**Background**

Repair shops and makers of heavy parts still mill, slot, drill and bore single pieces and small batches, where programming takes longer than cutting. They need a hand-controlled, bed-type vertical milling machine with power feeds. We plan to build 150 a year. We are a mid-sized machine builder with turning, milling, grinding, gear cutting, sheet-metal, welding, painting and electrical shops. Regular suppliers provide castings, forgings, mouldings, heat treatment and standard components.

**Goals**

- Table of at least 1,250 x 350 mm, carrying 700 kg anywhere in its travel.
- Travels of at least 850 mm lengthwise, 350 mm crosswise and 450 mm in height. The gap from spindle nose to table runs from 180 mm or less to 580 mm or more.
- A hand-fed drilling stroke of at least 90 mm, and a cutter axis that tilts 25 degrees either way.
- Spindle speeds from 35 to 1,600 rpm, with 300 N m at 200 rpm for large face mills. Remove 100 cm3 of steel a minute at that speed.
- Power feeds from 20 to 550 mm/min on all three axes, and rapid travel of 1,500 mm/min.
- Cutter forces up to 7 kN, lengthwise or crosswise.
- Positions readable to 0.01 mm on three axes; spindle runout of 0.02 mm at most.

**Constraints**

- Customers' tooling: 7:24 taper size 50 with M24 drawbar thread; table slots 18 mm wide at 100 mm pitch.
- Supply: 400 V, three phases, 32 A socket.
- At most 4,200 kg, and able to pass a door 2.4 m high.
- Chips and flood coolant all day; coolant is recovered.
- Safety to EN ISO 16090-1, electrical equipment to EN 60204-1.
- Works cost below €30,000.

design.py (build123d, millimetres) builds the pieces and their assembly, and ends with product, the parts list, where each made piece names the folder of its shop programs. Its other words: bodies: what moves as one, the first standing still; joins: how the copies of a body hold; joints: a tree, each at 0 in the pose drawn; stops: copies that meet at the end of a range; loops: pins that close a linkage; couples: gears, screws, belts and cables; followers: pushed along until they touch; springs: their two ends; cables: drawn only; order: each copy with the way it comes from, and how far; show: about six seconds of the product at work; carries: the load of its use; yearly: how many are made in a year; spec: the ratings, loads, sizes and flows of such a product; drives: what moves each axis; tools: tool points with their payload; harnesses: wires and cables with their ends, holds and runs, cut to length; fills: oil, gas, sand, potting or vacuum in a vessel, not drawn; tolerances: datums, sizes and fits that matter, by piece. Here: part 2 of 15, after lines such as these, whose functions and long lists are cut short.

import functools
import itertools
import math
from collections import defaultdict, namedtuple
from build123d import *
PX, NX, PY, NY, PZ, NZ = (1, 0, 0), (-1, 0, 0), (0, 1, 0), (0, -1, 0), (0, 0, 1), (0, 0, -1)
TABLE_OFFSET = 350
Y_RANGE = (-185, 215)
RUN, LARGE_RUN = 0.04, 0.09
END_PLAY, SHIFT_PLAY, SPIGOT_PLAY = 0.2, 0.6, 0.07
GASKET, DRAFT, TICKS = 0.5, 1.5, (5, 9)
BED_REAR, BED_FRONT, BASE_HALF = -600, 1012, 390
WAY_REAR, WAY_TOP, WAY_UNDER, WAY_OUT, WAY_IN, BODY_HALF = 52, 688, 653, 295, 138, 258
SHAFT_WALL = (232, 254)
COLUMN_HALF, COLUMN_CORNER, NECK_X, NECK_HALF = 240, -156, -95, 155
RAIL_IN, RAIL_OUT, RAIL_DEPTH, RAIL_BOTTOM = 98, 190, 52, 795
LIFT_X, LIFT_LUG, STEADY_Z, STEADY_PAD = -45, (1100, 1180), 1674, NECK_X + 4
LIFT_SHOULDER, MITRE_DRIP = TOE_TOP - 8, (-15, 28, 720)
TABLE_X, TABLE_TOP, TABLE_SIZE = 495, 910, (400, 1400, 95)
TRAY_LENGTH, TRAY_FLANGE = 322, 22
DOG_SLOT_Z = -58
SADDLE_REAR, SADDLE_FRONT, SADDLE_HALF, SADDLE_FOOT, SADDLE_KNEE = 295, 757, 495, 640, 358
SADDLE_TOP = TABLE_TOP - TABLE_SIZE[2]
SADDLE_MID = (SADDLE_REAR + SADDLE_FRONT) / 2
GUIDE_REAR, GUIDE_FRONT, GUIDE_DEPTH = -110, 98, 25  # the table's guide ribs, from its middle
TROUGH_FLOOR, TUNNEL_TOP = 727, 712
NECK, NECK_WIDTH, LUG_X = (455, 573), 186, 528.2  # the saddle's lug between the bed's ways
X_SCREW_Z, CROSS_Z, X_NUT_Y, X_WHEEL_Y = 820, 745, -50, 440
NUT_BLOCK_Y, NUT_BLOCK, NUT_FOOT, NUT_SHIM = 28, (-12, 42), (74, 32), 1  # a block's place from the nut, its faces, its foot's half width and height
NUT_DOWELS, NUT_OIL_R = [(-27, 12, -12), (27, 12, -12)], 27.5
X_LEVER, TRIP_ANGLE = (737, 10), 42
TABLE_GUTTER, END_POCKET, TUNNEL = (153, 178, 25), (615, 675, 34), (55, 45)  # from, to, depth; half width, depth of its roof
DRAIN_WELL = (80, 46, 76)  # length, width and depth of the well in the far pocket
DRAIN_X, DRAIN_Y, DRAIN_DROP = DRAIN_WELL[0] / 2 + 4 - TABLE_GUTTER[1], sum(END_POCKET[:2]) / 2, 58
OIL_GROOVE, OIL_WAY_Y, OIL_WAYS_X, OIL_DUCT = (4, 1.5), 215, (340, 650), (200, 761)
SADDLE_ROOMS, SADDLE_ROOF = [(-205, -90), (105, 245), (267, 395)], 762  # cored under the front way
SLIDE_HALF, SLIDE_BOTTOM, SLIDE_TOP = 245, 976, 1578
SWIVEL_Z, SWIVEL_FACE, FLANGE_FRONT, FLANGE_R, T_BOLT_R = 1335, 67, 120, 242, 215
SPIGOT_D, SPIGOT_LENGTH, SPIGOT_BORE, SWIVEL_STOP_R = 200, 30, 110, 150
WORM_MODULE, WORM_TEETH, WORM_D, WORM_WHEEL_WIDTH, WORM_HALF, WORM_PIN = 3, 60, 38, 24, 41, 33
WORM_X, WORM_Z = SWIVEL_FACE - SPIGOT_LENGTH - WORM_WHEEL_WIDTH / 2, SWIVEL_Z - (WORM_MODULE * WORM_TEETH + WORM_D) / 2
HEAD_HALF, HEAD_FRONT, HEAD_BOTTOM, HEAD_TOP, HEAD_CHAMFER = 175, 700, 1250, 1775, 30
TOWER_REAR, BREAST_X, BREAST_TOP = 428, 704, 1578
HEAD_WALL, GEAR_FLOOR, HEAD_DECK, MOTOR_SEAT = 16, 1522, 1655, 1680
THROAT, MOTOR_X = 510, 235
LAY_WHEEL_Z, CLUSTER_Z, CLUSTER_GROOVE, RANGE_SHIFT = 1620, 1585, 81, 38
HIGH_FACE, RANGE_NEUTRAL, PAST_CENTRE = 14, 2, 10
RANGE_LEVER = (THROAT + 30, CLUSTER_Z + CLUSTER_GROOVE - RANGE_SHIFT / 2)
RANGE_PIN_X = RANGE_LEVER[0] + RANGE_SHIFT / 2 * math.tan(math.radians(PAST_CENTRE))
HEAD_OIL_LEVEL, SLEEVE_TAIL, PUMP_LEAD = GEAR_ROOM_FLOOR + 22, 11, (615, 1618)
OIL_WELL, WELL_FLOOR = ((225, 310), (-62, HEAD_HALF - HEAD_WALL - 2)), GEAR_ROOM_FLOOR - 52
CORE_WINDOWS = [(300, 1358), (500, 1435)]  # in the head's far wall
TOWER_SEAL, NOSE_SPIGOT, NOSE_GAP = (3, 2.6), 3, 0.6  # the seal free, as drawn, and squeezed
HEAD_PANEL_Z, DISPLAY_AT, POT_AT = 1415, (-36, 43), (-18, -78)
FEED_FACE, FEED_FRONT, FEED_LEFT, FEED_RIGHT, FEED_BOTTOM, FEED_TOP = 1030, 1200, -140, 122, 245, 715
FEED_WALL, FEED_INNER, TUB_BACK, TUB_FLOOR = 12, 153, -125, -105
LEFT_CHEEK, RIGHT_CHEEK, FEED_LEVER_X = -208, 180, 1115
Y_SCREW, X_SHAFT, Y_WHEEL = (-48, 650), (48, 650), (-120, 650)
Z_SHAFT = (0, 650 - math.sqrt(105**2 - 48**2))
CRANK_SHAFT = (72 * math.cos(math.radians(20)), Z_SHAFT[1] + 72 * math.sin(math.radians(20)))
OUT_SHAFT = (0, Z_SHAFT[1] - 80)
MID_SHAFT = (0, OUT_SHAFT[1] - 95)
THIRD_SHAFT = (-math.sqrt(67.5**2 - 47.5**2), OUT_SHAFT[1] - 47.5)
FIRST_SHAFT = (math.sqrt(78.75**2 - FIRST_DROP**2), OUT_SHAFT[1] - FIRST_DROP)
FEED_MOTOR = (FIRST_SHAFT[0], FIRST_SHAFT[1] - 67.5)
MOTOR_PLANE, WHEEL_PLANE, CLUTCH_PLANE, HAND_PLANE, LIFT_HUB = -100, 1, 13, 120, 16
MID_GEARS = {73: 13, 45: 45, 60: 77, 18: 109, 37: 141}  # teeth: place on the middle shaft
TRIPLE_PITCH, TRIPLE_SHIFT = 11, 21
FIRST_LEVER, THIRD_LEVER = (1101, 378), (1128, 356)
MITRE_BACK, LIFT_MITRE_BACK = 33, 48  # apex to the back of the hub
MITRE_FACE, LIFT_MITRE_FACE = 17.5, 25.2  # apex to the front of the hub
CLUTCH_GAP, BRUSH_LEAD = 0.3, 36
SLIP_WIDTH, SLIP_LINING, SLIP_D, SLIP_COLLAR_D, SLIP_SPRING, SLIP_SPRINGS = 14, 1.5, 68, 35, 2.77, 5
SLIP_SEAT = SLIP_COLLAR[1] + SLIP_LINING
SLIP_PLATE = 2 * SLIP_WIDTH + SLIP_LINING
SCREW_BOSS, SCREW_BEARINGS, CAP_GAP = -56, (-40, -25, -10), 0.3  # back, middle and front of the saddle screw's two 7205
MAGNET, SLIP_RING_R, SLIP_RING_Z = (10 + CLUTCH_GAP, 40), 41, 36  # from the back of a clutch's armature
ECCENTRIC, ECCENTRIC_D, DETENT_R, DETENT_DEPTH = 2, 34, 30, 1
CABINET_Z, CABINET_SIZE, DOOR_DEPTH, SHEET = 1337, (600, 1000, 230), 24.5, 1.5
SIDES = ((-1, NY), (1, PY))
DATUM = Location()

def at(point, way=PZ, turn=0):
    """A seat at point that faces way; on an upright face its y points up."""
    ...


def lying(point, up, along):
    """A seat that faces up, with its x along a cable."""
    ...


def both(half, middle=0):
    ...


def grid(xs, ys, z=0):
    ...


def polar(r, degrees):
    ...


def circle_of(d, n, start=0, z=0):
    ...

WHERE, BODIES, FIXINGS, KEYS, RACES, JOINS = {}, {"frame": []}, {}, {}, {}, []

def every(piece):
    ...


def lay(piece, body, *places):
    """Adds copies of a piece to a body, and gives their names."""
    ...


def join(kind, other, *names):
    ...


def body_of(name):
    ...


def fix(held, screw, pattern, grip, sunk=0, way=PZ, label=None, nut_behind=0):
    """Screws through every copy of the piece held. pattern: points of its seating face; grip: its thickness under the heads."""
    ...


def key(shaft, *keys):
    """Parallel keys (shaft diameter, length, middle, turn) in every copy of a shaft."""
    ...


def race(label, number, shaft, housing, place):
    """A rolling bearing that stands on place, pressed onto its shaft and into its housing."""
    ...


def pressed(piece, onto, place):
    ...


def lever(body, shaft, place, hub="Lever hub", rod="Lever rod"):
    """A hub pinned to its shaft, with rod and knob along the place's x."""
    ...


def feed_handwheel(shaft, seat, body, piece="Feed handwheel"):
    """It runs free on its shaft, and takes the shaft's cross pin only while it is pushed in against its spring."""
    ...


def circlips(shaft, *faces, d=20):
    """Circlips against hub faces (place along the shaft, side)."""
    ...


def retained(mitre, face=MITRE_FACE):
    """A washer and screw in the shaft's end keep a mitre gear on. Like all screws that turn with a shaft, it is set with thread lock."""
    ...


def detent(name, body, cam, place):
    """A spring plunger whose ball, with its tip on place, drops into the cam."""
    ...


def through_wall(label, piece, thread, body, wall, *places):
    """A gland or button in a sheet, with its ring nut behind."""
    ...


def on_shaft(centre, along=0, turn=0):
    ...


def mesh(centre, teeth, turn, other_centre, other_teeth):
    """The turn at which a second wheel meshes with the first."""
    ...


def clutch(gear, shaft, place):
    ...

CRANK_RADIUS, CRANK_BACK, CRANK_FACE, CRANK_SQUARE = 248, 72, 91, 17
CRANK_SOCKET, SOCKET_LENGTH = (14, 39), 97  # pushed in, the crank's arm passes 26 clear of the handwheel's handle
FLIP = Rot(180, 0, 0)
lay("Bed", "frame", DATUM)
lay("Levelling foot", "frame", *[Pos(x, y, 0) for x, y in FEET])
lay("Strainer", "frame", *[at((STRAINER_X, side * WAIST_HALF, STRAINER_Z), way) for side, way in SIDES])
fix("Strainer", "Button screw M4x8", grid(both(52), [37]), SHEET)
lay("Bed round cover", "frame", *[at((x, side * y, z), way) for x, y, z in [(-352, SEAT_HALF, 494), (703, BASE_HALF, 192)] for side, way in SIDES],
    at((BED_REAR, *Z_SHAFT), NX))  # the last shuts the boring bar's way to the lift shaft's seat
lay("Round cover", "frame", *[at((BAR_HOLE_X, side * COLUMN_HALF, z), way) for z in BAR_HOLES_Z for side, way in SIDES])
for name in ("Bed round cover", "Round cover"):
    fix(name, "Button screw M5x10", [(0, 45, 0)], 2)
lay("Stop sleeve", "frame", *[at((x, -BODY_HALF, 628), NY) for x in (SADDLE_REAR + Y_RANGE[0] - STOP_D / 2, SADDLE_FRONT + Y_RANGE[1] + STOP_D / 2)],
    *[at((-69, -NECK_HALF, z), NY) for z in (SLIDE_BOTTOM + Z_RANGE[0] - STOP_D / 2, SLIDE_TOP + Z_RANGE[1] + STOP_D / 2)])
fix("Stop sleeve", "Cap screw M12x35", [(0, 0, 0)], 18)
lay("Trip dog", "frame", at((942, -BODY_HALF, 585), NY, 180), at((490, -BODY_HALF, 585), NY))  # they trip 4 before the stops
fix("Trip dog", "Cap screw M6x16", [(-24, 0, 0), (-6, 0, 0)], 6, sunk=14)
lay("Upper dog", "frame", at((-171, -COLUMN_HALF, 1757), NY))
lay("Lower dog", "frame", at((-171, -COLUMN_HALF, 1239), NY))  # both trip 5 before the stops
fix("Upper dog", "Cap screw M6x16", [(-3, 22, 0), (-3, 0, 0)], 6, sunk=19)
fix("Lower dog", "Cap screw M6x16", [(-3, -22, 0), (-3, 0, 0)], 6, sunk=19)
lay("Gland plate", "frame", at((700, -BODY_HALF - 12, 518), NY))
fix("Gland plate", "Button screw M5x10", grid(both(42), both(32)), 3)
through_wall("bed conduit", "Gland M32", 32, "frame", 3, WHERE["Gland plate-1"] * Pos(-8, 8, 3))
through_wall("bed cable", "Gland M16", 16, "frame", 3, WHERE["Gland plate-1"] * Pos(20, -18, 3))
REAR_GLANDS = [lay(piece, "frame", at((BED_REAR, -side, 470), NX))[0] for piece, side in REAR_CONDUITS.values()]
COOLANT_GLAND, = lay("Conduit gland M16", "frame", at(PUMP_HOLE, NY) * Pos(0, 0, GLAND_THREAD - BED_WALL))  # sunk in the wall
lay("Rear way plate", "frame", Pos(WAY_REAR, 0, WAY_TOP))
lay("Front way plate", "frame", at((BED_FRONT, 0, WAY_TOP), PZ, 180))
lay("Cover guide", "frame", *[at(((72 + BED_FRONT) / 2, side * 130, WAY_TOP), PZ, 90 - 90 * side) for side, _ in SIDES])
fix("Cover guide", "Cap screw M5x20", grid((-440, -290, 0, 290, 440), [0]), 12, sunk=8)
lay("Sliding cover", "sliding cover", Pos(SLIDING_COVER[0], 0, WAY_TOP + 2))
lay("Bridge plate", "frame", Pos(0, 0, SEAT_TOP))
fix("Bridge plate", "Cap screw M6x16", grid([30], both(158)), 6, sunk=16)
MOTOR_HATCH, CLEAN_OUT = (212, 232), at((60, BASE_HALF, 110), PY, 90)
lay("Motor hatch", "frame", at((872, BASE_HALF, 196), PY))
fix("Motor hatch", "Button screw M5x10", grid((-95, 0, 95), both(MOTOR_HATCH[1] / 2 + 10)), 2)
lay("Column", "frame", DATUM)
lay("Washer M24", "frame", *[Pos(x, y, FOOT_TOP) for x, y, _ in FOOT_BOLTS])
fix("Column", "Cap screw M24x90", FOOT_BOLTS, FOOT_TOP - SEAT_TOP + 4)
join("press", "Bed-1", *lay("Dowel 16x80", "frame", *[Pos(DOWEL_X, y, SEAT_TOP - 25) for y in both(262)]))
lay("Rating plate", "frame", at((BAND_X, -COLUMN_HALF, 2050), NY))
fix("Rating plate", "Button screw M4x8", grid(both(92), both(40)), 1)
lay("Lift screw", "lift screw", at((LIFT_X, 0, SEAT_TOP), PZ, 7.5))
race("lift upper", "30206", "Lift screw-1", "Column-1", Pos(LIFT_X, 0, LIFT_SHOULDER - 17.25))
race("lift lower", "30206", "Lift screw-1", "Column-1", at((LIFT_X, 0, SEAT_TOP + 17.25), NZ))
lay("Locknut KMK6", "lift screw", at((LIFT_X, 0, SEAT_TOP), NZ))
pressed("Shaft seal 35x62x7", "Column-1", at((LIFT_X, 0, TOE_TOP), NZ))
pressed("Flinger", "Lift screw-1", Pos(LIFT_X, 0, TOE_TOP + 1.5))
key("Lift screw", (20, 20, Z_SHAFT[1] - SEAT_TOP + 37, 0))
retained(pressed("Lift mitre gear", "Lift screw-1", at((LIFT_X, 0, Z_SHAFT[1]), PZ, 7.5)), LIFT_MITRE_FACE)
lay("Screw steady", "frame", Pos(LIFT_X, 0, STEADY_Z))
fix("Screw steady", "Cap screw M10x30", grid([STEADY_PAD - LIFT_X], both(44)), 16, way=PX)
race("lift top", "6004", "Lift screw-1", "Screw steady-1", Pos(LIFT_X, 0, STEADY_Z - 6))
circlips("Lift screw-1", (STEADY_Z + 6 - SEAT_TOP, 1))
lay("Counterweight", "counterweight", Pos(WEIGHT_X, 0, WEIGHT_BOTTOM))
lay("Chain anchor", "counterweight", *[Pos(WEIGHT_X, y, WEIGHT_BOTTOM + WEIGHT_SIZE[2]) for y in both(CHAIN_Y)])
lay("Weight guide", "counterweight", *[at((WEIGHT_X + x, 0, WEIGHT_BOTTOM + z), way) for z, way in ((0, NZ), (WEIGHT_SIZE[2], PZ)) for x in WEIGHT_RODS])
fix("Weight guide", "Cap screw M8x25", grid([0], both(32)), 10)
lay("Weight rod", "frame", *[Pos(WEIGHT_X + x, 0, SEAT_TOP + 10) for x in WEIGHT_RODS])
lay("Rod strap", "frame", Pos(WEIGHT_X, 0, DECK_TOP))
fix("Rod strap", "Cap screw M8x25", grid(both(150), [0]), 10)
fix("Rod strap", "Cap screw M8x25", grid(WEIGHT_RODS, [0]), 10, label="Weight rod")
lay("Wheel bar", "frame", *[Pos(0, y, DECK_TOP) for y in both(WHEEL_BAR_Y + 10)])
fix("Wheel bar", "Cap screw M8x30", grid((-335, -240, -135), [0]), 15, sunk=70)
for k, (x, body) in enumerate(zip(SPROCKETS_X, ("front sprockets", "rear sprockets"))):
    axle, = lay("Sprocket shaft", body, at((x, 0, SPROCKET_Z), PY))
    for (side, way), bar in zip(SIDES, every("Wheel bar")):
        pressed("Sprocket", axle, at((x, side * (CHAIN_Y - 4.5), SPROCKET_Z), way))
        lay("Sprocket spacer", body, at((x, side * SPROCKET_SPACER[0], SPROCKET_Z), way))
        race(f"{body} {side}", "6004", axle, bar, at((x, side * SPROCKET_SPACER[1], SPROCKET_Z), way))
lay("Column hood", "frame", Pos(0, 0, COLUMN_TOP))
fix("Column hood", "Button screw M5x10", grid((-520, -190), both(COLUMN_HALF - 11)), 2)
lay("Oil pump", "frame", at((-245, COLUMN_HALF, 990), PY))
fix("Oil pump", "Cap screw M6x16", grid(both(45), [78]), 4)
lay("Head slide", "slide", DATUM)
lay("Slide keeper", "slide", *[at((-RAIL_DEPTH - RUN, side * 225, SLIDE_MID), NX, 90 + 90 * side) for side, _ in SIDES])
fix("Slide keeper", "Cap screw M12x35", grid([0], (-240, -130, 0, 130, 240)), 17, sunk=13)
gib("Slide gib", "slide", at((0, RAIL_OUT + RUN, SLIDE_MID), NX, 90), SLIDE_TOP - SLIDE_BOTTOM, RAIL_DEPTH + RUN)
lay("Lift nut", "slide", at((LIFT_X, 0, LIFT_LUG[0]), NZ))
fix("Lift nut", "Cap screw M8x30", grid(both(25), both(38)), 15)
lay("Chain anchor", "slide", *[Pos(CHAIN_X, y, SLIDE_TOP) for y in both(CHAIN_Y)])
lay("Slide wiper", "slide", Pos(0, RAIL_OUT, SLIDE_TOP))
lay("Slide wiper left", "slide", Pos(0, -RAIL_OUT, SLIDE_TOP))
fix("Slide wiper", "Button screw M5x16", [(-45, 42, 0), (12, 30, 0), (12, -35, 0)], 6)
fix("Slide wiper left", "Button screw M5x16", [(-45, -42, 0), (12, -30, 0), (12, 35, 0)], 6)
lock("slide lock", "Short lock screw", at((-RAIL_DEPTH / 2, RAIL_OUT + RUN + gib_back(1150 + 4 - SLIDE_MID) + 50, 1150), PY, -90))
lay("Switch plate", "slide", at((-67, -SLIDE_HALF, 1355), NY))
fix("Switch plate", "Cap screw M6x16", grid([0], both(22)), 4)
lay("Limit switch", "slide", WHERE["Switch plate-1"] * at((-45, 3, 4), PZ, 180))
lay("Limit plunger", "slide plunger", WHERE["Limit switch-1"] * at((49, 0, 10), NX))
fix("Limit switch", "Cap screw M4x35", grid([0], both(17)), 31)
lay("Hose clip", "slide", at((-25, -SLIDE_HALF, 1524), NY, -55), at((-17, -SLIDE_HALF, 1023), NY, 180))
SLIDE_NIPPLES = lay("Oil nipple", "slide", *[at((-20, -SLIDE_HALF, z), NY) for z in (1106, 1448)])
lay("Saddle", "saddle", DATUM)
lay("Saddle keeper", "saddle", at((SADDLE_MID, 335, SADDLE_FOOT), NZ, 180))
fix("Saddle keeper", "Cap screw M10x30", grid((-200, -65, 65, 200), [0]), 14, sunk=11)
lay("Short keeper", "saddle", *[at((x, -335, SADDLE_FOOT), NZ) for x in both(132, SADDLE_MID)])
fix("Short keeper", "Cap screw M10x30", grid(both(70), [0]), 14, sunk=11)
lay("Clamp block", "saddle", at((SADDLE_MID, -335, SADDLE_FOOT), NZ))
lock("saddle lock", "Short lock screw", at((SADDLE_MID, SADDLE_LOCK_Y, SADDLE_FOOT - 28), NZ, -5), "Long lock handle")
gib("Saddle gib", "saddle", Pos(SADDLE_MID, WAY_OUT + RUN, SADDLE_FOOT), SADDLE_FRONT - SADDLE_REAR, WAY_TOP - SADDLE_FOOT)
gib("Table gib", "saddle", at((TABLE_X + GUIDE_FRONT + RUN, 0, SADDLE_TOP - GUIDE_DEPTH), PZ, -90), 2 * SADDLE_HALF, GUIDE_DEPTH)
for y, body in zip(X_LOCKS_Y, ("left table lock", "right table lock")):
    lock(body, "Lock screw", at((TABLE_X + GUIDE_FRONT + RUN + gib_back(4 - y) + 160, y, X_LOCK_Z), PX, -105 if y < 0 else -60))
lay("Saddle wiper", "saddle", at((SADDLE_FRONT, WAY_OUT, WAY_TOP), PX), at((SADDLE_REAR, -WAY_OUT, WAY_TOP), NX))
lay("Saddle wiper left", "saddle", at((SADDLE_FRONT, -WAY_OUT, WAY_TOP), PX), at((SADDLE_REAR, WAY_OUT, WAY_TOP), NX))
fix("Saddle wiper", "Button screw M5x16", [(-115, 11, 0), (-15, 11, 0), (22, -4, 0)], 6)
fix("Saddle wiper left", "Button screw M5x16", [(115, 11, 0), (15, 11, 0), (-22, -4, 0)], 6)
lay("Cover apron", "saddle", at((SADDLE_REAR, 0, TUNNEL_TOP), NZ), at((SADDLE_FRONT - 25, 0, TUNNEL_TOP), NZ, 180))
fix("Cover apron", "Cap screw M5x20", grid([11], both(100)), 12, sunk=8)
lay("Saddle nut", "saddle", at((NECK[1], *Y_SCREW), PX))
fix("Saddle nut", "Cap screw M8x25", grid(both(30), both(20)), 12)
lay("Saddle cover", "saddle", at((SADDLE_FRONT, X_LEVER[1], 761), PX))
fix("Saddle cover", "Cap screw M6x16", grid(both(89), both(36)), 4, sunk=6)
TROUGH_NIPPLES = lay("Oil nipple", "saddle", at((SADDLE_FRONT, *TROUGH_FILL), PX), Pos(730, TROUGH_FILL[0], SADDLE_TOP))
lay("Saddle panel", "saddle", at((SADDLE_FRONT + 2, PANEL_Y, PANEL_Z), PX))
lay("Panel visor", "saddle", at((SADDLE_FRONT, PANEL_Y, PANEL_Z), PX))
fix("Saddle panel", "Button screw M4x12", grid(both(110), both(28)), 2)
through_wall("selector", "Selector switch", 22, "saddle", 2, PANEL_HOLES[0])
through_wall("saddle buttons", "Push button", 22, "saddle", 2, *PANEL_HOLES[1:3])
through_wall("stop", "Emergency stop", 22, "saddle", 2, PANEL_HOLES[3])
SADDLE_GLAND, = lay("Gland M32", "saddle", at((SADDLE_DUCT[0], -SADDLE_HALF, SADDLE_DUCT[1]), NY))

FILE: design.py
lay("Saddle switch", "saddle", at((701, -300, SADDLE_FOOT - 25), NZ))
lay("Saddle plunger", "saddle plunger", WHERE["Saddle switch-1"] * at((0, -33, 30), PY))
fix("Saddle switch", "Cap screw M4x35", grid(both(22), [0]), 28, sunk=10)

# ---- Table drive in the saddle
lay("Splined mitre gear", "spline gear", at((TABLE_X, *X_SHAFT), PX, 90))
lay("Upright shaft", "upright shaft", at((TABLE_X, *X_SHAFT), PZ, 9))
UPRIGHT = CROSS_Z - X_SHAFT[1]
key("Upright shaft", (20, 14, 25.5, 0), (20, 14, UPRIGHT - 25.5, 0))
UPRIGHT_MITRES = [pressed("Mitre gear", "Upright shaft-1", WHERE["Upright shaft-1"] * p) for p in (DATUM, Pos(0, 0, UPRIGHT) * FLIP)]
lay("Cross shaft", "cross shaft", at((TABLE_X, 0, CROSS_Z), PY, 90))
key("Cross shaft", (20, 14, X_NUT_Y, 0), (20, 14, X_SHAFT[0] + 25.5, 0), (20, 14, X_WHEEL_Y - 25.5, 0))
CROSS_MITRES = [pressed("Mitre gear", "Cross shaft-1", WHERE["Cross shaft-1"] * p) for p in (Pos(0, 0, X_SHAFT[0]), Pos(0, 0, X_WHEEL_Y) * FLIP)]
pressed("Cross gear", "Cross shaft-1", WHERE["Cross shaft-1"] * Pos(0, 0, X_NUT_Y - 12))
lay("Table nut", "table nut", at((TABLE_X, X_NUT_Y, X_SCREW_Z), PY))
key("Table nut", (52, 20, 0, 0))
pressed("Nut gear", "Table nut-1", at((TABLE_X, X_NUT_Y - 12, X_SCREW_Z), PY))
for side, way in SIDES:
    housing, = lay("Nut block", "saddle", at((TABLE_X, X_NUT_Y + side * NUT_BLOCK_Y, TROUGH_FLOOR), PZ, 90 - 90 * side))
    lay("Nut shim", "saddle", at((TABLE_X, X_NUT_Y + side * 31, X_SCREW_Z), way))  # ground at fitting, to set the taper rollers
    race(f"table nut {side}", "32909", "Table nut-1", housing, at((TABLE_X, X_NUT_Y + side * 16, X_SCREW_Z), way))
fix("Nut block", "Cap screw M12x35", grid(both(59), (0, 24)), 17, sunk=17)
BLOCK_DOWELS = [pressed("Dowel 8x30", "Saddle-1", WHERE[housing] * Pos(p)) for housing in every("Nut block") for p in NUT_DOWELS]
lay("Shaft block", "saddle", *[Pos(TABLE_X, apex + side * (MITRE_BACK + END_PLAY + 12), TROUGH_FLOOR) for apex, side in ((X_WHEEL_Y, -1), (X_SHAFT[0], 1))])
fix("Shaft block", "Cap screw M8x25", grid(both(30), [0]), 12)
lay("Shaft cap", "saddle", at((TABLE_X, -SADDLE_HALF, CROSS_Z), NY))
fix("Shaft cap", "Cap screw M6x16", grid(both(28), [-12]), 6)
for housing in (*every("Nut block"), *every("Shaft block")):
    pressed("Shaft bush", housing, WHERE[housing] * at((0, -10, CROSS_Z - TROUGH_FLOOR), PY))
pressed("Shaft bush", "Shaft cap-1", WHERE["Shaft cap-1"] * at((0, 0, -35), NZ))
pressed("Upright bush", "Saddle-1", WHERE["Upright shaft-1"] * Pos(0, 0, (UPRIGHT - 25) / 2))
lay("Table wheel sleeve", "saddle", at((SADDLE_FRONT, X_WHEEL_Y, CROSS_Z), PX))
fix("Table wheel sleeve", "Cap screw M5x20", circle_of(68, 3, 90), 10, sunk=36)
lay("Table wheel shaft", "table wheel", at((TABLE_X, X_WHEEL_Y, CROSS_Z), PX, -81))
TABLE_WHEEL = 340  # apex to the handwheel's hub
key("Table wheel shaft", (20, 14, 25.5, 0))
TABLE_WHEEL_MITRE = pressed("Mitre gear", "Table wheel shaft-1", WHERE["Table wheel shaft-1"])
lay("Dial", "table wheel", WHERE["Table wheel shaft-1"] * Pos(0, 0, TABLE_WHEEL - 32))
feed_handwheel("Table wheel shaft-1", TABLE_WHEEL, "table handwheel")
for mitre in (*UPRIGHT_MITRES, CROSS_MITRES[1], TABLE_WHEEL_MITRE):
    retained(mitre)
circlips("Cross shaft-1", (X_SHAFT[0] + MITRE_FACE, -1))
SPLINED_HUB = NECK[1] + END_PLAY - TABLE_X
circlips("Splined mitre gear-1", (SPLINED_HUB, 1), d=32)

# Way oil: a metering block feeds both bed ways, both table ways, the saddle's nut, the splined mitre's journal and teeth, and both ends of the table's nut.
# The trough's gears dip in what runs off
METER_PITCH, MANIFOLD_HALF = 16, 77
METERS = [METER_PITCH * (3.5 - k) for k in range(8)]
lay("Oil manifold", "saddle", at((SADDLE_REAR, 330, 770), NX))
fix("Oil manifold", "Cap screw M5x20", grid(both(MANIFOLD_HALF - 7), [0]), 10, sunk=6)
NUT_OIL_X = NECK[1] - 17
OIL_PORTS = [*[(at((SADDLE_REAR, y, 720), NX), 55) for y in both(OIL_WAY_Y)], (at((SADDLE_REAR, OIL_DUCT[0], 790), NX), OIL_WAYS_X[0] + 4 - SADDLE_REAR),
             (at((OIL_WAYS_X[1], OIL_DUCT[0], SADDLE_ROOF), NZ), 10), (at((NUT_OIL_X, Y_SCREW[0], TROUGH_FLOOR)), 58), (at((540, X_SHAFT[0], TROUGH_FLOOR)), 64)]  # seat, depth
NUT_OIL_PORT = at((0, NUT_BLOCK[1], X_SCREW_Z - TROUGH_FLOOR + NUT_OIL_R), PY)
lay("Oil union", "saddle", *[seat for seat, _ in OIL_PORTS], *[WHERE[housing] * NUT_OIL_PORT for housing in every("Nut block")])
# On the column's toe a nipple greases the lift screw's thrust bearings, and the pump's metered outlet drips on the mitre gears below them
LIFT_NIPPLE, = lay("Oil nipple", "frame", at((-4, 0, 712), PX))
LIFT_UNION, = lay("Oil union", "frame", at((MITRE_DRIP[0], NECK_HALF, MITRE_DRIP[2]), PY))
OIL_GROOVES = [*[(at((SADDLE_REAR + 51, y, WAY_TOP), NZ), 360, 50, (6, 36)) for y in both(OIL_WAY_Y)],
               *[(at((x, OIL_DUCT[0], SADDLE_TOP), PZ, -90), 400, 28, hole) for x, hole in zip(OIL_WAYS_X, ((6, 29), (9, SADDLE_TOP - SADDLE_ROOF - 10)))]]  # feed hole, length, swing, the hole's size and depth

# ---- Table
TABLE_AT = Pos(TABLE_X, TABLE_OFFSET, TABLE_TOP)
TABLE_END, SCREW_DROP = TABLE_SIZE[1] / 2, X_SCREW_Z - TABLE_TOP
lay("Table", "table", TABLE_AT)
lay("Table keeper", "table", *[TABLE_AT * at((side * 80, 0, -TABLE_SIZE[2] - GUIDE_DEPTH - RUN), NZ, 90 - 90 * side) for side in (-1, 1)])
fix("Table keeper", "Cap screw M8x20", grid([0], range(-650, 651, 260)), 6, sunk=9)
lay("End tray", "table", *[TABLE_AT * at((0, side * TABLE_END, 0), way) for side, way in SIDES])
fix("End tray", "Cap screw M10x30", grid((-174, 0, 174), [-15]), 14, sunk=10)
TRAY_PINS = grid(both(119), [-13], -16)
TRAY_DOWELS = [pressed("Dowel 8x30", "Table-1", WHERE[tray] * Pos(p)) for tray in every("End tray") for p in TRAY_PINS]
lay("Table screw", "table", TABLE_AT * at((0, 0, SCREW_DROP), PY))
lay("Nut M20", "table", *[WHERE[tray] * Pos(0, SCREW_DROP, TRAY_FLANGE) for tray in every("End tray")])
STOP_TUBES = {f"{name} stop tube": TABLE_END - 475 + side * X_NUT_Y - NUT_BLOCK_Y - NUT_BLOCK[1] for name, side in (("Short", 1), ("Long", -1))}
for tube, tray in zip(STOP_TUBES, every("End tray")):
    lay(tube, "table", WHERE[tray] * at((0, SCREW_DROP, 0), NZ))
TUBE_SCREW = at((0, 24, 20), PY)
TUBE_SET_SCREWS = lay("Set screw M6x8", "table", *[WHERE[f"{tube}-1"] * TUBE_SCREW for tube in STOP_TUBES])
# The far pocket drains through a strainer, a well and a G1 elbow, whose bore of 25 passes the pump's 12 l/min with the level under the pocket's floor
DRAIN_TAIL = (28, 60)  # from the table's side, and its length
lay("Drain elbow", "table", TABLE_AT * at((-TABLE_SIZE[0] / 2, DRAIN_Y, -DRAIN_DROP), NX))
lay("Table strainer", "table", TABLE_AT * Pos(DRAIN_X, DRAIN_Y, -END_POCKET[2]))
fix("Table strainer", "Button screw M4x8", grid([DRAIN_WELL[0] / 2 + 10], both(16)), SHEET)
lay("Table dog", "table", *[TABLE_AT * at((200, y, DOG_SLOT_Z), PX) for y in (-453, 344)])
fix("Table dog", "Cap screw M6x16", [(0, 0, 0)], 4, sunk=6)
lay("Slot nut M6", "table", *[WHERE[dog] for dog in every("Table dog")])
join("glue", "Table-1", *lay("Table rule", "table", TABLE_AT * at((200, 180, -84), PX)))
lay("Rule pointer", "saddle", Pos(712, 185, SADDLE_TOP))
fix("Rule pointer", "Button screw M4x12", [(0, 0, 0), (14, 0, 0)], 4)

# ---- Glass scales
lay("Table scale", "table", TABLE_AT * at((-200, 0, -77), NX))
lay("Saddle scale", "frame", at((SADDLE_MID + sum(Y_RANGE) / 2, 267, 562), PY, 180))
lay("Column scale", "frame", at((-182, SLIDE_HALF + 4, 1470), PY, -90))
SCALES = {"Table scale": 1100, "Saddle scale": 560, "Column scale": 660}
for name, length in SCALES.items():
    fix(name, "Cap screw M5x20", grid(both(length / 2 - 10), [0]), 10, sunk=12)
lay("Table reader", "saddle", at((SADDLE_REAR, 0, TABLE_TOP - 77 - 29), NX))
lay("Saddle reader", "saddle", at((SADDLE_MID, 267, 562 + 29), PY, 180))
lay("Column reader", "slide", at((-182 + 29, SLIDE_HALF + 4, 1355), PY, -90))
fix("Table reader", "Button screw M4x12", grid(both(26), [0]), 4, sunk=18)
for name in ("Saddle reader", "Column reader"):
    fix(name, "Button screw M4x12", grid(both(26), [0]), 8, sunk=14)
lay("Reader angle", "saddle", at((SADDLE_MID, 310, SADDLE_FOOT - 25), NZ))
fix("Reader angle", "Cap screw M6x16", grid(both(22), [0]), 4)
lay("Reader plate", "slide", at((-67, SLIDE_HALF, 1355), PY))
fix("Reader plate", "Cap screw M6x16", grid([0], both(22)), 4)
lay("Scale cover", "table", TABLE_AT * at((-200, 0, -56), NX))
fix("Scale cover", "Button screw M4x8", grid((-560, -190, 190, 560), [10]), SHEET)

# ---- Feed box
lay("Feed base", "frame", on_shaft((0, 0)))
fix("Feed base", "Cap screw M12x35", grid([-186], (270, 400, 530), BED_FRONT - FEED_FACE) + grid([192], (270, 450, 660), BED_FRONT - FEED_FACE), 6, sunk=12)
BASE_DOWEL_SEAT = 22  # two dowels hold the three long shafts in line with their bores in bed and saddle
BASE_DOWELS = [pressed("Dowel 12x40", "Bed-1", at((BED_FRONT - BASE_DOWEL_SEAT, y, z), PX)) for y, z in ((-186, 465), (192, 605))]
lay("Feed box", "frame", DATUM)
lay("Box gasket", "frame", WHERE["Feed base-1"])
# The box comes off in place: six screws go through ears from the front, and two from behind, above the way plate
FEED_BOLTS = [(FEED_FACE, y, FEED_TOP - 10) for y in both(95)]
FEED_EARS = [(y, z) for y, heights in ((FEED_LEFT - 18, (266, 392, 530)), (FEED_RIGHT + 18, (266, 440, 508))) for z in heights]
CHEEK_BOLT = at((FEED_FACE, *FEED_EARS[-1]), PX)  # this one lies at the foot of a deep counterbore in the right cheek
FEED_DOWELS = [(FEED_FACE, FEED_LEFT + 10, 450), (FEED_FACE, FEED_RIGHT - 10, 665)]
BOX_DOWELS = [pressed("Dowel 8x30", "Feed base-1", at(p, PX) * Pos(0, 0, -12)) for p in FEED_DOWELS]
fix("Feed base", "Cap screw M8x25", [(y, z, GASKET) for _, y, z in FEED_BOLTS], 9 + GASKET, sunk=9, way=NZ, label="Feed box")
fix("Feed box", "Cap screw M8x30", [(FEED_FACE, *ear) for ear in FEED_EARS], 14, way=PX, label="Feed ears")
INSPECTION_COVER, INSPECTION_HOLE, COVER_GASKET = (both(70), both(95)), (both(48), (-45, 70)), (2, 1.6)  # the gasket free, as drawn, and squeezed
INSPECTION_SEATS = [at((1125, FEED_LEFT, 453), NY), CLEAN_OUT]
CORE_SEATS = [at((x, HEAD_HALF, z), PY, 90) for x, z in CORE_WINDOWS]  # the same covers shut the head's two core windows
for body, seats in (("frame", INSPECTION_SEATS), ("head", CORE_SEATS)):
    lay("Cover gasket", body, *seats)
    lay("Inspection cover", body, *[seat * Pos(0, 0, COVER_GASKET[1]) for seat in seats])

fix("Inspection cover", "Cap screw M6x16", grid(both(60), both(83), -COVER_GASKET[1]), 4 + COVER_GASKET[1], sunk=6)
lay("Feed lid", "frame", Pos(1118, -7, FEED_TOP + 10))
lay("Lid gasket", "frame", WHERE["Feed lid-1"] * Pos(0, 0, -GASKET))
fix("Feed lid", "Cap screw M5x12", grid(both(57), (-84, 0, 84)) + grid([0], both(84)), 4.5, sunk=6)
lay("Oil plug", "frame", WHERE["Feed lid-1"] * Pos(0, 0, 10), at((1150, -80, FEED_BOTTOM - 25), NZ))
lay("Sight glass", "frame", at((1136, FEED_LEFT, 316), NY))
lay("Window gasket", "frame", at((FEED_FRONT, (FEED_LEFT + FEED_RIGHT) / 2, 357), PX))
lay("Feed chart plate", "frame", WHERE["Window gasket-1"] * Pos(0, 0, GASKET))
fix("Feed chart plate", "Button screw M4x12", grid((-120, 0, 120), both(101), -GASKET) + grid(both(120), [-30], -GASKET) + grid(both(60), [-101], -GASKET), 3 + GASKET)
lay("Lever plate", "frame", at((FEED_LEVER_X, LEFT_CHEEK, 630), NY))
fix("Lever plate", "Button screw M4x8", grid(both(58), both(68)), 1)
lay("Feed motor", "frame", on_shaft(FEED_MOTOR, TUB_BACK) * FLIP)
fix("Feed motor", "Cap screw M10x25", circle_of(165, 4, 45), 11)

# The three axis shafts, each with a loose gear and a clutch
LIFT_GEAR_TURN = mesh(OUT_SHAFT, 20, 0, Z_SHAFT, 60)
CLUTCH_KEY, HAND_KEY, LIFT_KEY = (20, 25, CLUTCH_PLANE + 39, 0), (20, 10, HAND_PLANE + 7, 0), (20, 25, HAND_PLANE + 7 - LIFT_HUB / 2, 0)
lay("Saddle screw", "saddle screw", on_shaft(Y_SCREW, 0, mesh(Y_WHEEL, 36, 60, Y_SCREW, 36)))
lay("Spline shaft", "spline shaft", on_shaft(X_SHAFT, 0, 90))
lay("Lift shaft", "lift shaft", on_shaft(Z_SHAFT, 0, 90))
key("Saddle screw", CLUTCH_KEY, HAND_KEY)
key("Spline shaft", CLUTCH_KEY)
key("Lift shaft", CLUTCH_KEY, LIFT_KEY, (20, 20, LIFT_X - FEED_FACE + 37.5, 0))
lay("Clutch gear", "saddle clutch gear", on_shaft(Y_SCREW, CLUTCH_PLANE, mesh(Z_SHAFT, 60, LIFT_GEAR_TURN, Y_SCREW, 45)))
lay("Clutch gear", "spline shaft", on_shaft(X_SHAFT, CLUTCH_PLANE, mesh(Z_SHAFT, 60, LIFT_GEAR_TURN, X_SHAFT, 45)))  # its clutch is closed
lay("Central gear", "central gear", on_shaft(Z_SHAFT, CLUTCH_PLANE, LIFT_GEAR_TURN))
AXIS_GEARS = [("Clutch gear-1", "Saddle screw-1"), ("Clutch gear-2", "Spline shaft-1"), ("Central gear-1", "Lift shaft-1")]
for gear, shaft in AXIS_GEARS:
    clutch(gear, shaft, WHERE[shaft] * Pos(0, 0, CLUTCH_PLANE + 14))
    race(f"{body_of(shaft)} front", "6004", shaft, "Feed box-1", WHERE[shaft] * Pos(0, 0, 155))
race("saddle screw rear", "7205", "Saddle screw-1", "Feed base-1", on_shaft(Y_SCREW, SCREW_BEARINGS[1]) * FLIP)
race("saddle screw", "7205", "Saddle screw-1", "Feed base-1", on_shaft(Y_SCREW, SCREW_BEARINGS[1]))
lay("Locknut KMK5", "saddle screw", on_shaft(Y_SCREW, SCREW_BEARINGS[2]))
lay("Bearing cap", "frame", on_shaft(Y_SCREW))
fix("Bearing cap", "Button screw M5x16", circle_of(66, 4, 45), 6)
race("spline shaft", "6005", "Spline shaft-1", "Feed base-1", on_shaft(X_SHAFT, -12))
race("lift shaft", "6005", "Lift shaft-1", "Feed base-1", on_shaft(Z_SHAFT, -12))
race("spline shaft tail", "6002", "Spline shaft-1", "Bed-1", at((SHAFT_WALL[1] - 10, *X_SHAFT), PX))
race("lift shaft tail", "6004", "Lift shaft-1", "Bed-1", at((20, *Z_SHAFT), NX))
retained(pressed("Lift mitre gear", "Lift shaft-1", at((LIFT_X, *Z_SHAFT), PX, 90)), LIFT_MITRE_FACE)
MITRE_SHIMS = lay("Shim 20x28", "lift shaft", *[WHERE["Lift mitre gear-2"] * Pos(0, 0, LIFT_MITRE_BACK + k) for k in (4, 3, 2, 1, 0)])  # they set the mesh
SEALS = {"20x35x6": ("Feed box-1", [on_shaft(centre, 154) * FLIP for centre in (Y_SCREW, Z_SHAFT)]),
         "25x40x5": ("Feed base-1", [on_shaft(centre, -18) for centre in (X_SHAFT, Z_SHAFT)]), "32x45x7": ("Feed base-1", [on_shaft(Y_SCREW, SCREW_BOSS)])}
for size, (housing, places) in SEALS.items():
    join("press", housing, *lay(f"Shaft seal {size}", "frame", *places))
MAGNET_END = CLUTCH_PLANE + 14 + MAGNET[1]
circlips("Spline shaft-1", (MAGNET_END, 1))
for shaft, hub in (("Saddle screw-1", 0), ("Lift shaft-1", LIFT_HUB)):
    circlips(shaft, (MAGNET_END, 1), (HAND_PLANE - hub, -1), (HAND_PLANE + 14, 1))
pressed("Hand gear 36", "Saddle screw-1", WHERE["Saddle screw-1"] * Pos(0, 0, HAND_PLANE))
pressed("Hand gear 48", "Lift shaft-1", WHERE["Lift shaft-1"] * Pos(0, 0, HAND_PLANE))
DIAL_SEAT, SADDLE_WHEEL, CRANK_SEAT = 171, 212, 224
lay("End dial", "saddle screw", WHERE["Saddle screw-1"] * Pos(0, 0, DIAL_SEAT))
lay("End dial", "lift shaft", WHERE["Lift shaft-1"] * Pos(0, 0, DIAL_SEAT))
fix("End dial", "Cap screw M8x20", [(0, 0, 20)], 6, sunk=10)
pressed("Bore plug", "Feed box-1", on_shaft(X_SHAFT, FEED_FRONT - FEED_FACE - 2.5))
lay("Saddle wheel shaft", "saddle wheel", on_shaft(Y_WHEEL, 0, 60))
key("Saddle wheel shaft", HAND_KEY)
pressed("Hand gear 36", "Saddle wheel shaft-1", WHERE["Saddle wheel shaft-1"] * Pos(0, 0, HAND_PLANE))
feed_handwheel("Saddle wheel shaft-1", SADDLE_WHEEL, "saddle handwheel")
lay("Crank shaft", "lift crank", on_shaft(CRANK_SHAFT, 0, mesh(Z_SHAFT, 48, 90, CRANK_SHAFT, 24) - 90))
key("Crank shaft", LIFT_KEY)
pressed("Hand gear 24", "Crank shaft-1", WHERE["Crank shaft-1"] * Pos(0, 0, HAND_PLANE))
for shaft, hub in (("Saddle wheel shaft-1", 0), ("Crank shaft-1", LIFT_HUB)):
    circlips(shaft, (HAND_PLANE - hub, -1))
# The crank idles on a socket that is screwed fast on the square, with the handwheels' sprung dog clutch: the power feed can't turn it
lay("Crank socket", "lift crank", WHERE["Crank shaft-1"] * Pos(0, 0, CRANK_SEAT))
SOCKET_SCREW = at((CRANK_SQUARE / 2 - RUN + 8, 0, 26), PX)
SOCKET_SET_SCREW, = lay("Set screw M6x8", "lift crank", WHERE["Crank socket-1"] * SOCKET_SCREW)
feed_handwheel("Crank socket-1", SOCKET_LENGTH, "crank", "Crank")

# Change gears: nine feeds from two sliding triples, and a clutch that bypasses them for rapid travel
THIRD_TURN = mesh(OUT_SHAFT, 72, 0, THIRD_SHAFT, 18)
MID_TURNS = {teeth: mesh(THIRD_SHAFT, 90 - teeth, THIRD_TURN, MID_SHAFT, teeth) for teeth in (60, 18, 37)}
FIRST_TURN = mesh(MID_SHAFT, 60, MID_TURNS[60], FIRST_SHAFT, 30)
MID_TURNS |= {teeth: mesh(FIRST_SHAFT, 90 - teeth, FIRST_TURN, MID_SHAFT, teeth) for teeth in (73, 45)}
lay("Feed motor shaft", "feed motor", on_shaft(FEED_MOTOR, TUB_BACK, mesh(FIRST_SHAFT, 60, FIRST_TURN, FEED_MOTOR, 30)))
key("Feed motor shaft", (24, 25, 22, 0))
pressed("Feed pinion", "Feed motor shaft-1", WHERE["Feed motor shaft-1"])
CHANGE_SHAFTS = {"First shaft": (FIRST_SHAFT, FIRST_TURN, "6201"), "Middle shaft": (MID_SHAFT, 90, "6002"),
                 "Third shaft": (THIRD_SHAFT, THIRD_TURN, "6002"), "Output shaft": (OUT_SHAFT, 0, "6002")}
for shaft, (centre, turn, front) in CHANGE_SHAFTS.items():
    name, = lay(shaft, shaft.lower(), on_shaft(centre, 0, turn))
    race(f"{shaft} rear", "6002", name, "Feed base-1", on_shaft(centre, TUB_FLOOR) * FLIP)
    race(f"{shaft} front", front, name, "Feed box-1", on_shaft(centre, FEED_INNER))
key("First shaft", (20, 25, MOTOR_PLANE + 15, 0))
key("Middle shaft", *[(20, 10, MID_GEARS[teeth] + 5, 0) for teeth in (60, 45, 73, 37)], (20, 10, MID_GEARS[73] - 6, 0))
key("Output shaft", (20, 25, WHEEL_PLANE - 25, 0), (20, 25, MOTOR_PLANE + 35, 0), (20, 10, SLIP_SEAT + SLIP_PLATE + SLIP_WIDTH / 2, 0))
for teeth in (60, 45, 73, 37):
    pressed(f"Change gear {teeth}", "Middle shaft-1", on_shaft(MID_SHAFT, MID_GEARS[teeth], 90))
lay("Gear spacer", "middle shaft", *[on_shaft(MID_SHAFT, MID_GEARS[teeth] + 10) for teeth in (60, 45, 73, 18)])
lay("Shim 15x22", "middle shaft", on_shaft(MID_SHAFT, FEED_INNER - 1.5))
lay("First triple", "first triple", on_shaft(FIRST_SHAFT, MID_GEARS[45] - TRIPLE_PITCH, FIRST_TURN))
lay("Third triple", "third triple", on_shaft(THIRD_SHAFT, MID_GEARS[18] - TRIPLE_PITCH, THIRD_TURN))
key("Third triple", (34, 12, 2 * TRIPLE_PITCH - 0.5, 0))
for triple, rings in (("First triple-1", (45, 30)), ("Third triple-1", (72, 53))):
    for k, teeth in enumerate(rings):
        pressed(f"Gear ring {teeth}", triple, WHERE[triple] * Pos(0, 0, TRIPLE_PITCH * (k + 1)))
TRIPLE_STOP = MID_GEARS[45] - TRIPLE_PITCH + 45 + TRIPLE_SHIFT
pressed("Triple stop", "First shaft-1", WHERE["First shaft-1"] * Pos(0, 0, TRIPLE_STOP))
lay("Feed wheel", "output shaft", on_shaft(OUT_SHAFT, WHEEL_PLANE + 10) * FLIP)  # its clutch is closed
lay("Rapid gear", "rapid gear", on_shaft(OUT_SHAFT, MOTOR_PLANE, mesh(FIRST_SHAFT, 60, FIRST_TURN, OUT_SHAFT, 45)))
clutch("Feed wheel-1", "Output shaft-1", on_shaft(OUT_SHAFT, WHEEL_PLANE) * FLIP)
clutch("Rapid gear-1", "Output shaft-1", on_shaft(OUT_SHAFT, MOTOR_PLANE + 10))
lay("Magnet spacer", "output shaft", on_shaft(OUT_SHAFT, MOTOR_PLANE + 10 + MAGNET[1]))

MOTOR_WHEEL_HUB = 20
MOTOR_WHEEL_END = MOTOR_PLANE + 10 + MOTOR_WHEEL_HUB
pressed("Motor wheel", "First shaft-1", WHERE["First shaft-1"] * Pos(0, 0, MOTOR_PLANE + 10) * FLIP)
circlips("First shaft-1", (MOTOR_WHEEL_END, 1))

# Overload clutch, behind all change gears: five disc springs in series, each 3.15 high when free and together squeezed 1.9, pinch the bushed output pinion
# and its disc with 3.8 kN between two bronze linings, one on the shaft's hardened collar and one on a keyed plate.
# It slips at 15 N m in every feed and in rapid: 34 N m at the table's and saddle's screws and 45 at the lift screw, which is 12 kN
SLIP_AT = WHERE["Output shaft-1"] * Pos(0, 0, SLIP_SEAT)
SPRING_FACES = [SLIP_AT * Pos(0, 0, SLIP_PLATE + SLIP_WIDTH + k * SLIP_SPRING) for k in range(SLIP_SPRINGS + 1)]
for piece, z in (("Collar lining", -SLIP_LINING), ("Slip gear", 0), ("Slip hub", SLIP_WIDTH), ("Slip lining", 2 * SLIP_WIDTH), ("Slip plate", SLIP_PLATE)):
    lay(piece, "output shaft", SLIP_AT * Pos(0, 0, z))
lay("Disc spring", "output shaft", *[SPRING_FACES[k + 1] * FLIP if k % 2 else SPRING_FACES[k] for k in range(SLIP_SPRINGS)])
lay("Slip nut", "output shaft", SPRING_FACES[-1])
SLIP_BUSH = pressed("Shaft bush", "Slip gear-1", SLIP_AT * Pos(0, 0, 1))
key("Slip gear", (34, 12, 1.5 * SLIP_WIDTH + 0.5, 0))

# An eccentric on the middle shaft works a plunger pump, which lifts oil from the bath to the top gears
pressed("Pump eccentric", "Middle shaft-1", on_shaft(MID_SHAFT, MID_GEARS[73] - 12, 90))
circlips("Middle shaft-1", (MID_GEARS[73] - 12, -1))
PUMP_AXIS, PUMP_REACH = 6.5, 70
lay("Gear oil pump", "frame", on_shaft((MID_SHAFT[0], MID_SHAFT[1] + ECCENTRIC - ECCENTRIC_D / 2 - PUMP_REACH)))
lay("Pump plunger", "pump plunger", WHERE["Gear oil pump-1"] * at((0, PUMP_REACH, PUMP_AXIS), NY))
fix("Gear oil pump", "Cap screw M6x16", grid(both(21), [0]), 6)

# Twin brushes bring 24 V to the slip rings of the five clutches
BRUSH_PLATES = {"Brush plate": (CLUTCH_PLANE + 14 + SLIP_RING_Z + 7, 70, grid(both(90), [572])),
                "Rear brush plate": (MOTOR_PLANE + 10 + SLIP_RING_Z + 7, 60, [(86, 495, 0), (66, 507, 0)])}  # place along the shafts, length and places of its pillars
for name, (along, length, posts) in BRUSH_PLATES.items():
    lay(name, "frame", on_shaft((0, 0), along))
    lay(f"Pillar M6x{length}", "frame", *[on_shaft(p[:2], along - length) for p in posts])
    fix(name, "Cap screw M6x16", posts, 5)
for name, centre, turn, front in (("Brush plate", Y_SCREW, 225, 0), ("Brush plate", X_SHAFT, -60, 0), ("Brush plate", Z_SHAFT, 160, 0),
                                  ("Rear brush plate", OUT_SHAFT, 0, 1), ("Rear brush plate", OUT_SHAFT, 0, 0)):
    lay("Brush holder", "frame", on_shaft(centre, BRUSH_PLATES[name][0], turn) * at((SLIP_RING_R, 0, 5 * front), PZ if front else NZ))
fix("Brush holder", "Button screw M4x12", [(8, 7, 0), (18, -7, 0)], 7.5, sunk=6.5)
BRUSH_GROMMETS = [pressed("Cable grommet", "Brush plate-1", WHERE[name] * Pos(BRUSH_LEAD, 0, 0)) for name in every("Brush holder")[1:3]]
CLUTCH_STRIP, = lay("Box terminals", "frame", WHERE["Brush plate-1"] * Pos(0, 606, 5))
TUB_PILLARS = every("Pillar M6x60")
FEED_GLAND, = lay("Gland M16", "frame", on_shaft((99, 478), TUB_BACK) * FLIP)  # above the oil
PLUG_CLIP, = lay("Hose clip", "frame", lying((FEED_FACE + TUB_BACK, -25, 500), NX, NZ))  # it holds the feed box's plug
fix("Hose clip", "Button screw M5x10", [(0, 0, 0)], 1.5)

# Shifters: a lever turns an arm whose pin runs in the groove of a sliding gear, or in the slot of its fork.
# The range arm is a crank that turns past its dead centre at both ends, so that the gears' push holds it against the slot's end.
# pivot and pin are (x, z); face is the y of the boss outside, arm the y of the arm's inner face, reach the pin's length along y.
Shifter = namedtuple("Shifter", "pivot pin face arm reach lever_turn")
SHIFTERS = {"First": Shifter(FIRST_LEVER, (FEED_FACE + MID_GEARS[45] + 27, FIRST_SHAFT[1] + 4), 182, 93, -22, 180),
            "Third": Shifter(THIRD_LEVER, (FEED_FACE + MID_GEARS[18] - 17, THIRD_SHAFT[1] + 2), 134, -106, 42, 165),
            "Range": Shifter(RANGE_LEVER, (RANGE_PIN_X, CLUSTER_Z + CLUSTER_GROOVE), HEAD_HALF, 132, -16, -90)}
SHIFTS = {"First": both(TRIPLE_SHIFT), "Third": both(TRIPLE_SHIFT), "Range": (-RANGE_SHIFT - SHIFT_PLAY, SHIFT_PLAY)}
RANGE_SWING = (-180 - 2 * PAST_CENTRE, 0)
ARM_PINS = {"First": at((0, -10, -4), PY), "Third": at((0, -10, -4), PY), "Range": at((-10, 0, -4), PX)}
for name, s in SHIFTERS.items():
    body = f"{name.lower()} lever"
    shaft, = lay(f"{name} shift shaft", body, at((s.pivot[0], s.face, s.pivot[1]), PY, s.lever_turn))
    slant = math.degrees(math.atan2(s.pin[1] - s.pivot[1], s.pin[0] - s.pivot[0]))
    seat = at((s.pivot[0], s.arm, s.pivot[1]), *((PY, 180 - slant) if s.reach > 0 else (NY, slant)))
    arm, = lay(f"{name} shift arm", body, seat)
    lay(f"{name} shift pin", body, seat * Pos(math.dist(s.pivot, s.pin), 0, -8))
    join("press", shaft, pressed("Arm pin", arm, seat * ARM_PINS[name]))
    detent(name.lower(), "head" if name == "Range" else "frame", arm, seat * at((*polar(DETENT_R, (PAST_CENTRE - 90) * (name == "Range")), DETENT_DEPTH - 8), NZ))
    lever(body, shaft, WHERE[shaft] * Pos(0, 0, END_PLAY))

# Axis levers: each turns a cam switch that closes its clutch and sets the motor's direction.
for body, on, seat in (("table lever", "saddle", at((*X_LEVER, SADDLE_TOP), PZ)), ("saddle lever", "frame", at((FEED_LEVER_X, LEFT_CHEEK, 640), NY)),
                       ("lift lever", "frame", at((FEED_LEVER_X, RIGHT_CHEEK, 562), PY, 180))):
    lay("Feed switch", on, seat)
    shaft, = lay("Feed switch shaft", body, seat)
    lever(body, shaft, seat * Pos(0, 0, 2), *(("Trip hub", "Long lever rod") if on == "saddle" else ()))
# Thrown either way, the table's lever swings one of two pins into the dogs' path, and is knocked back by it; in neutral both are clear
TRIP_PINS = [Rot(0, 0, angle) * at((-18, 0, TABLE_TOP + DOG_SLOT_Z - SADDLE_TOP - 2), NX) for angle in both(TRIP_ANGLE)]
TRIPS = [pressed("Stop pin", "Trip hub-1", WHERE["Trip hub-1"] * seat) for seat in TRIP_PINS]

# ---- Head
SWIVEL_CENTRE = (SWIVEL_FACE, 0, SWIVEL_Z)
SWIVEL_AT = at(SWIVEL_CENTRE, PX)
T_BOLTS = [SWIVEL_AT * Rot(0, 0, 45 + 90 * k) * Pos(T_BOLT_R, 0, 0) for k in range(4)]
T_BOLT_TURNS = {"T-bolt M16-1": -135, "T-bolt M16-2": 135, "T-bolt M16-3": 45, "T-bolt M16-4": -45}  # along the ring slot to its way in
SWIVEL_STOP = pressed("Dowel 12x40", "Head slide-1", SWIVEL_AT * Pos(0, SWIVEL_STOP_R, -25))
lay("Head housing", "head", DATUM)
lay("T-bolt M16", "head", *[p * Pos(0, 0, -15) for p in T_BOLTS])
lay("Washer M16", "head", *[p * Pos(0, 0, FLANGE_FRONT - SWIVEL_FACE) for p in T_BOLTS])
lay("Nut M16", "head", *[p * Pos(0, 0, FLANGE_FRONT - SWIVEL_FACE + 3) for p in T_BOLTS])
join("glue", "Head housing-1", *lay("Swivel scale", "head", SWIVEL_AT * at((0, 0, 1), PZ, 180)))
lay("Head lid", "head", Pos(THROAT, 0, HEAD_TOP))
fix("Head lid", "Cap screw M6x16", grid((-70, 40, 150), both(HEAD_HALF - 8)), 6, sunk=10)
join("rests", "Head lid-1", *lay("Drawbar cap", "head", Pos(THROAT, 0, HEAD_TOP + 16)))
lay("Motor plate", "head", Pos(MOTOR_X, 0, HEAD_DECK))
fix("Motor plate", "Cap screw M8x30", grid((-115, 30, 175), both(HEAD_HALF - 10)), 16, sunk=9)
# Lid and motor plate carry the gears' upper bearings: both are dowelled and bedded in liquid sealant, and a rubber strip shuts the joint at the tower
LID_DOWELS = [pressed("Dowel 8x30", "Head housing-1", Pos(x, side * (HEAD_HALF - 8), HEAD_TOP - 15)) for x, side in ((495, -1), (605, 1))]
PLATE_DOWELS = [pressed("Dowel 8x30", "Head housing-1", Pos(x, side * (HEAD_HALF - 9), HEAD_DECK - 15)) for x, side in ((190, -1), (340, 1))]
join("glue", "Motor plate-1", *lay("Tower seal", "head", at((TOWER_REAR - TOWER_SEAL[1], 0, HEAD_DECK), PX)))
lay("Spindle motor", "head", Pos(MOTOR_X, 0, MOTOR_SEAT))
fix("Spindle motor", "Cap screw M12x35", circle_of(265, 4, 45), 16)
COVER_SCREWS = [(434, 1751), (434, 1531), (130, 1634), (130, 1568)]
COVER_CORNER = (84, 1511)
lay("Left side cover", "head", at((COVER_CORNER[0], -HEAD_HALF, COVER_CORNER[1]), NY))
lay("Right side cover", "head", at((COVER_CORNER[0], HEAD_HALF, COVER_CORNER[1]), PY))
for name, side in (("Left side cover", 1), ("Right side cover", -1)):
    fix(name, "Cap screw M8x12", [(side * (x - COVER_CORNER[0]), z - COVER_CORNER[1], 0) for x, z in COVER_SCREWS], 2.5, sunk=8)
lay("Name plate", "head", at((HEAD_FRONT, 0, 1686), PX))
fix("Name plate", "Button screw M4x8", grid(both(92), both(59)), SHEET)
lay("Head panel", "head", at((BREAST_X, 0, HEAD_PANEL_Z), PX))
fix("Head panel", "Button screw M4x12", grid(both(98), (-146, -10, 146)), 3)
join("snap", "Head panel-1", *lay("Speed display", "head", WHERE["Head panel-1"] * Pos(*DISPLAY_AT, 3)))
through_wall("speed dial", "Speed dial", 22, "head", 3, WHERE["Head panel-1"] * Pos(*POT_AT, 3))
lay("Speed knob", "speed knob", WHERE["Speed dial-1"])
pressed("Core plug", "Head housing-1", at((204, -HEAD_HALF, 1240), NY))
SWIVEL_NIPPLE, = lay("Oil nipple", "head", at((FLANGE_FRONT, -196, 1245), PX))  # greases the ring slot and the swivel face

# Swivel worm and the slide's oil ways
WORM_AT = at((WORM_X, 0, WORM_Z), PY)
lay("Worm shaft", "swivel worm", WORM_AT)
lay("Swivel worm", "swivel worm", WORM_AT)
WORM_DOWEL = pressed("Dog pin", "Swivel worm-1", WORM_AT * at((18, 0, WORM_PIN), NX))
join("press", "Worm shaft-1", WORM_DOWEL)
WORM_SHIMS = lay("Shim 20x28", "swivel worm", *[WORM_AT * Pos(0, 0, z) for z in (-WORM_HALF - 1, WORM_HALF)])
lay("Worm wheel", "head", at((SWIVEL_FACE - SPIGOT_LENGTH, 0, SWIVEL_Z), NX))
fix("Worm wheel", "Cap screw M10x30", circle_of(140, 6), WORM_WHEEL_WIDTH - 11, sunk=11)
WORM_NIPPLE, = lay("Oil nipple", "slide", at((WORM_X - 12, SLIDE_HALF, WORM_Z + 26), PY))  # its duct opens on the teeth where they meet the worm
SLIDE_OIL_Z, COLUMN_WAY_Y = 1504, (RAIL_IN + RAIL_OUT) / 2
lay("Slide distributor", "slide", at((12, SLIDE_HALF, SLIDE_OIL_Z), PY))
fix("Slide distributor", "Cap screw M5x20", grid([0], both(34)), 10, sunk=12)
SLIDE_GALLERIES = [(k * COLUMN_WAY_Y, SLIDE_OIL_Z - k * METER_PITCH) for k in (-1, 0, 1)]  # y and z of each outlet
SLIDE_GROOVES = [(at((0, y, z), NX, -90), 480, 28, (4, 12)) for y, z in SLIDE_GALLERIES[::2]]

# Spindle gears. Their room is an oil sump, sealed at the drive sleeve. A pump runs with the converter, and jets both fast meshes and the fork's blade;
# it stands on the head's middle plane in a well, which stays full at either end of the swivel
pressed("Shaft seal 70x100x10", "Head housing-1", Pos(THROAT, 0, GEAR_FLOOR - SLEEVE_TAIL))
lay("Head oil pump", "head", Pos(sum(OIL_WELL[0]) / 2, 0, WELL_FLOOR))
fix("Head oil pump", "Cap screw M5x12", grid([0], both(27)), 5)
PUMP_GLAND, = lay("Gland M16", "head", at((PUMP_LEAD[0], HEAD_WALL + 2 - HEAD_HALF, PUMP_LEAD[1]), PY))
HEAD_GLASS, = lay("Sight glass", "head", at((350, HEAD_HALF, HEAD_OIL_LEVEL), PY))
HEAD_DRAIN, = lay("Oil plug", "head", at((sum(OIL_WELL[0]) / 2, HEAD_HALF, WELL_FLOOR + 9), PY))
HEAD_FILLER, = lay("Oil plug", "head", WHERE["Head lid-1"] * Pos(-45, 100, 16))
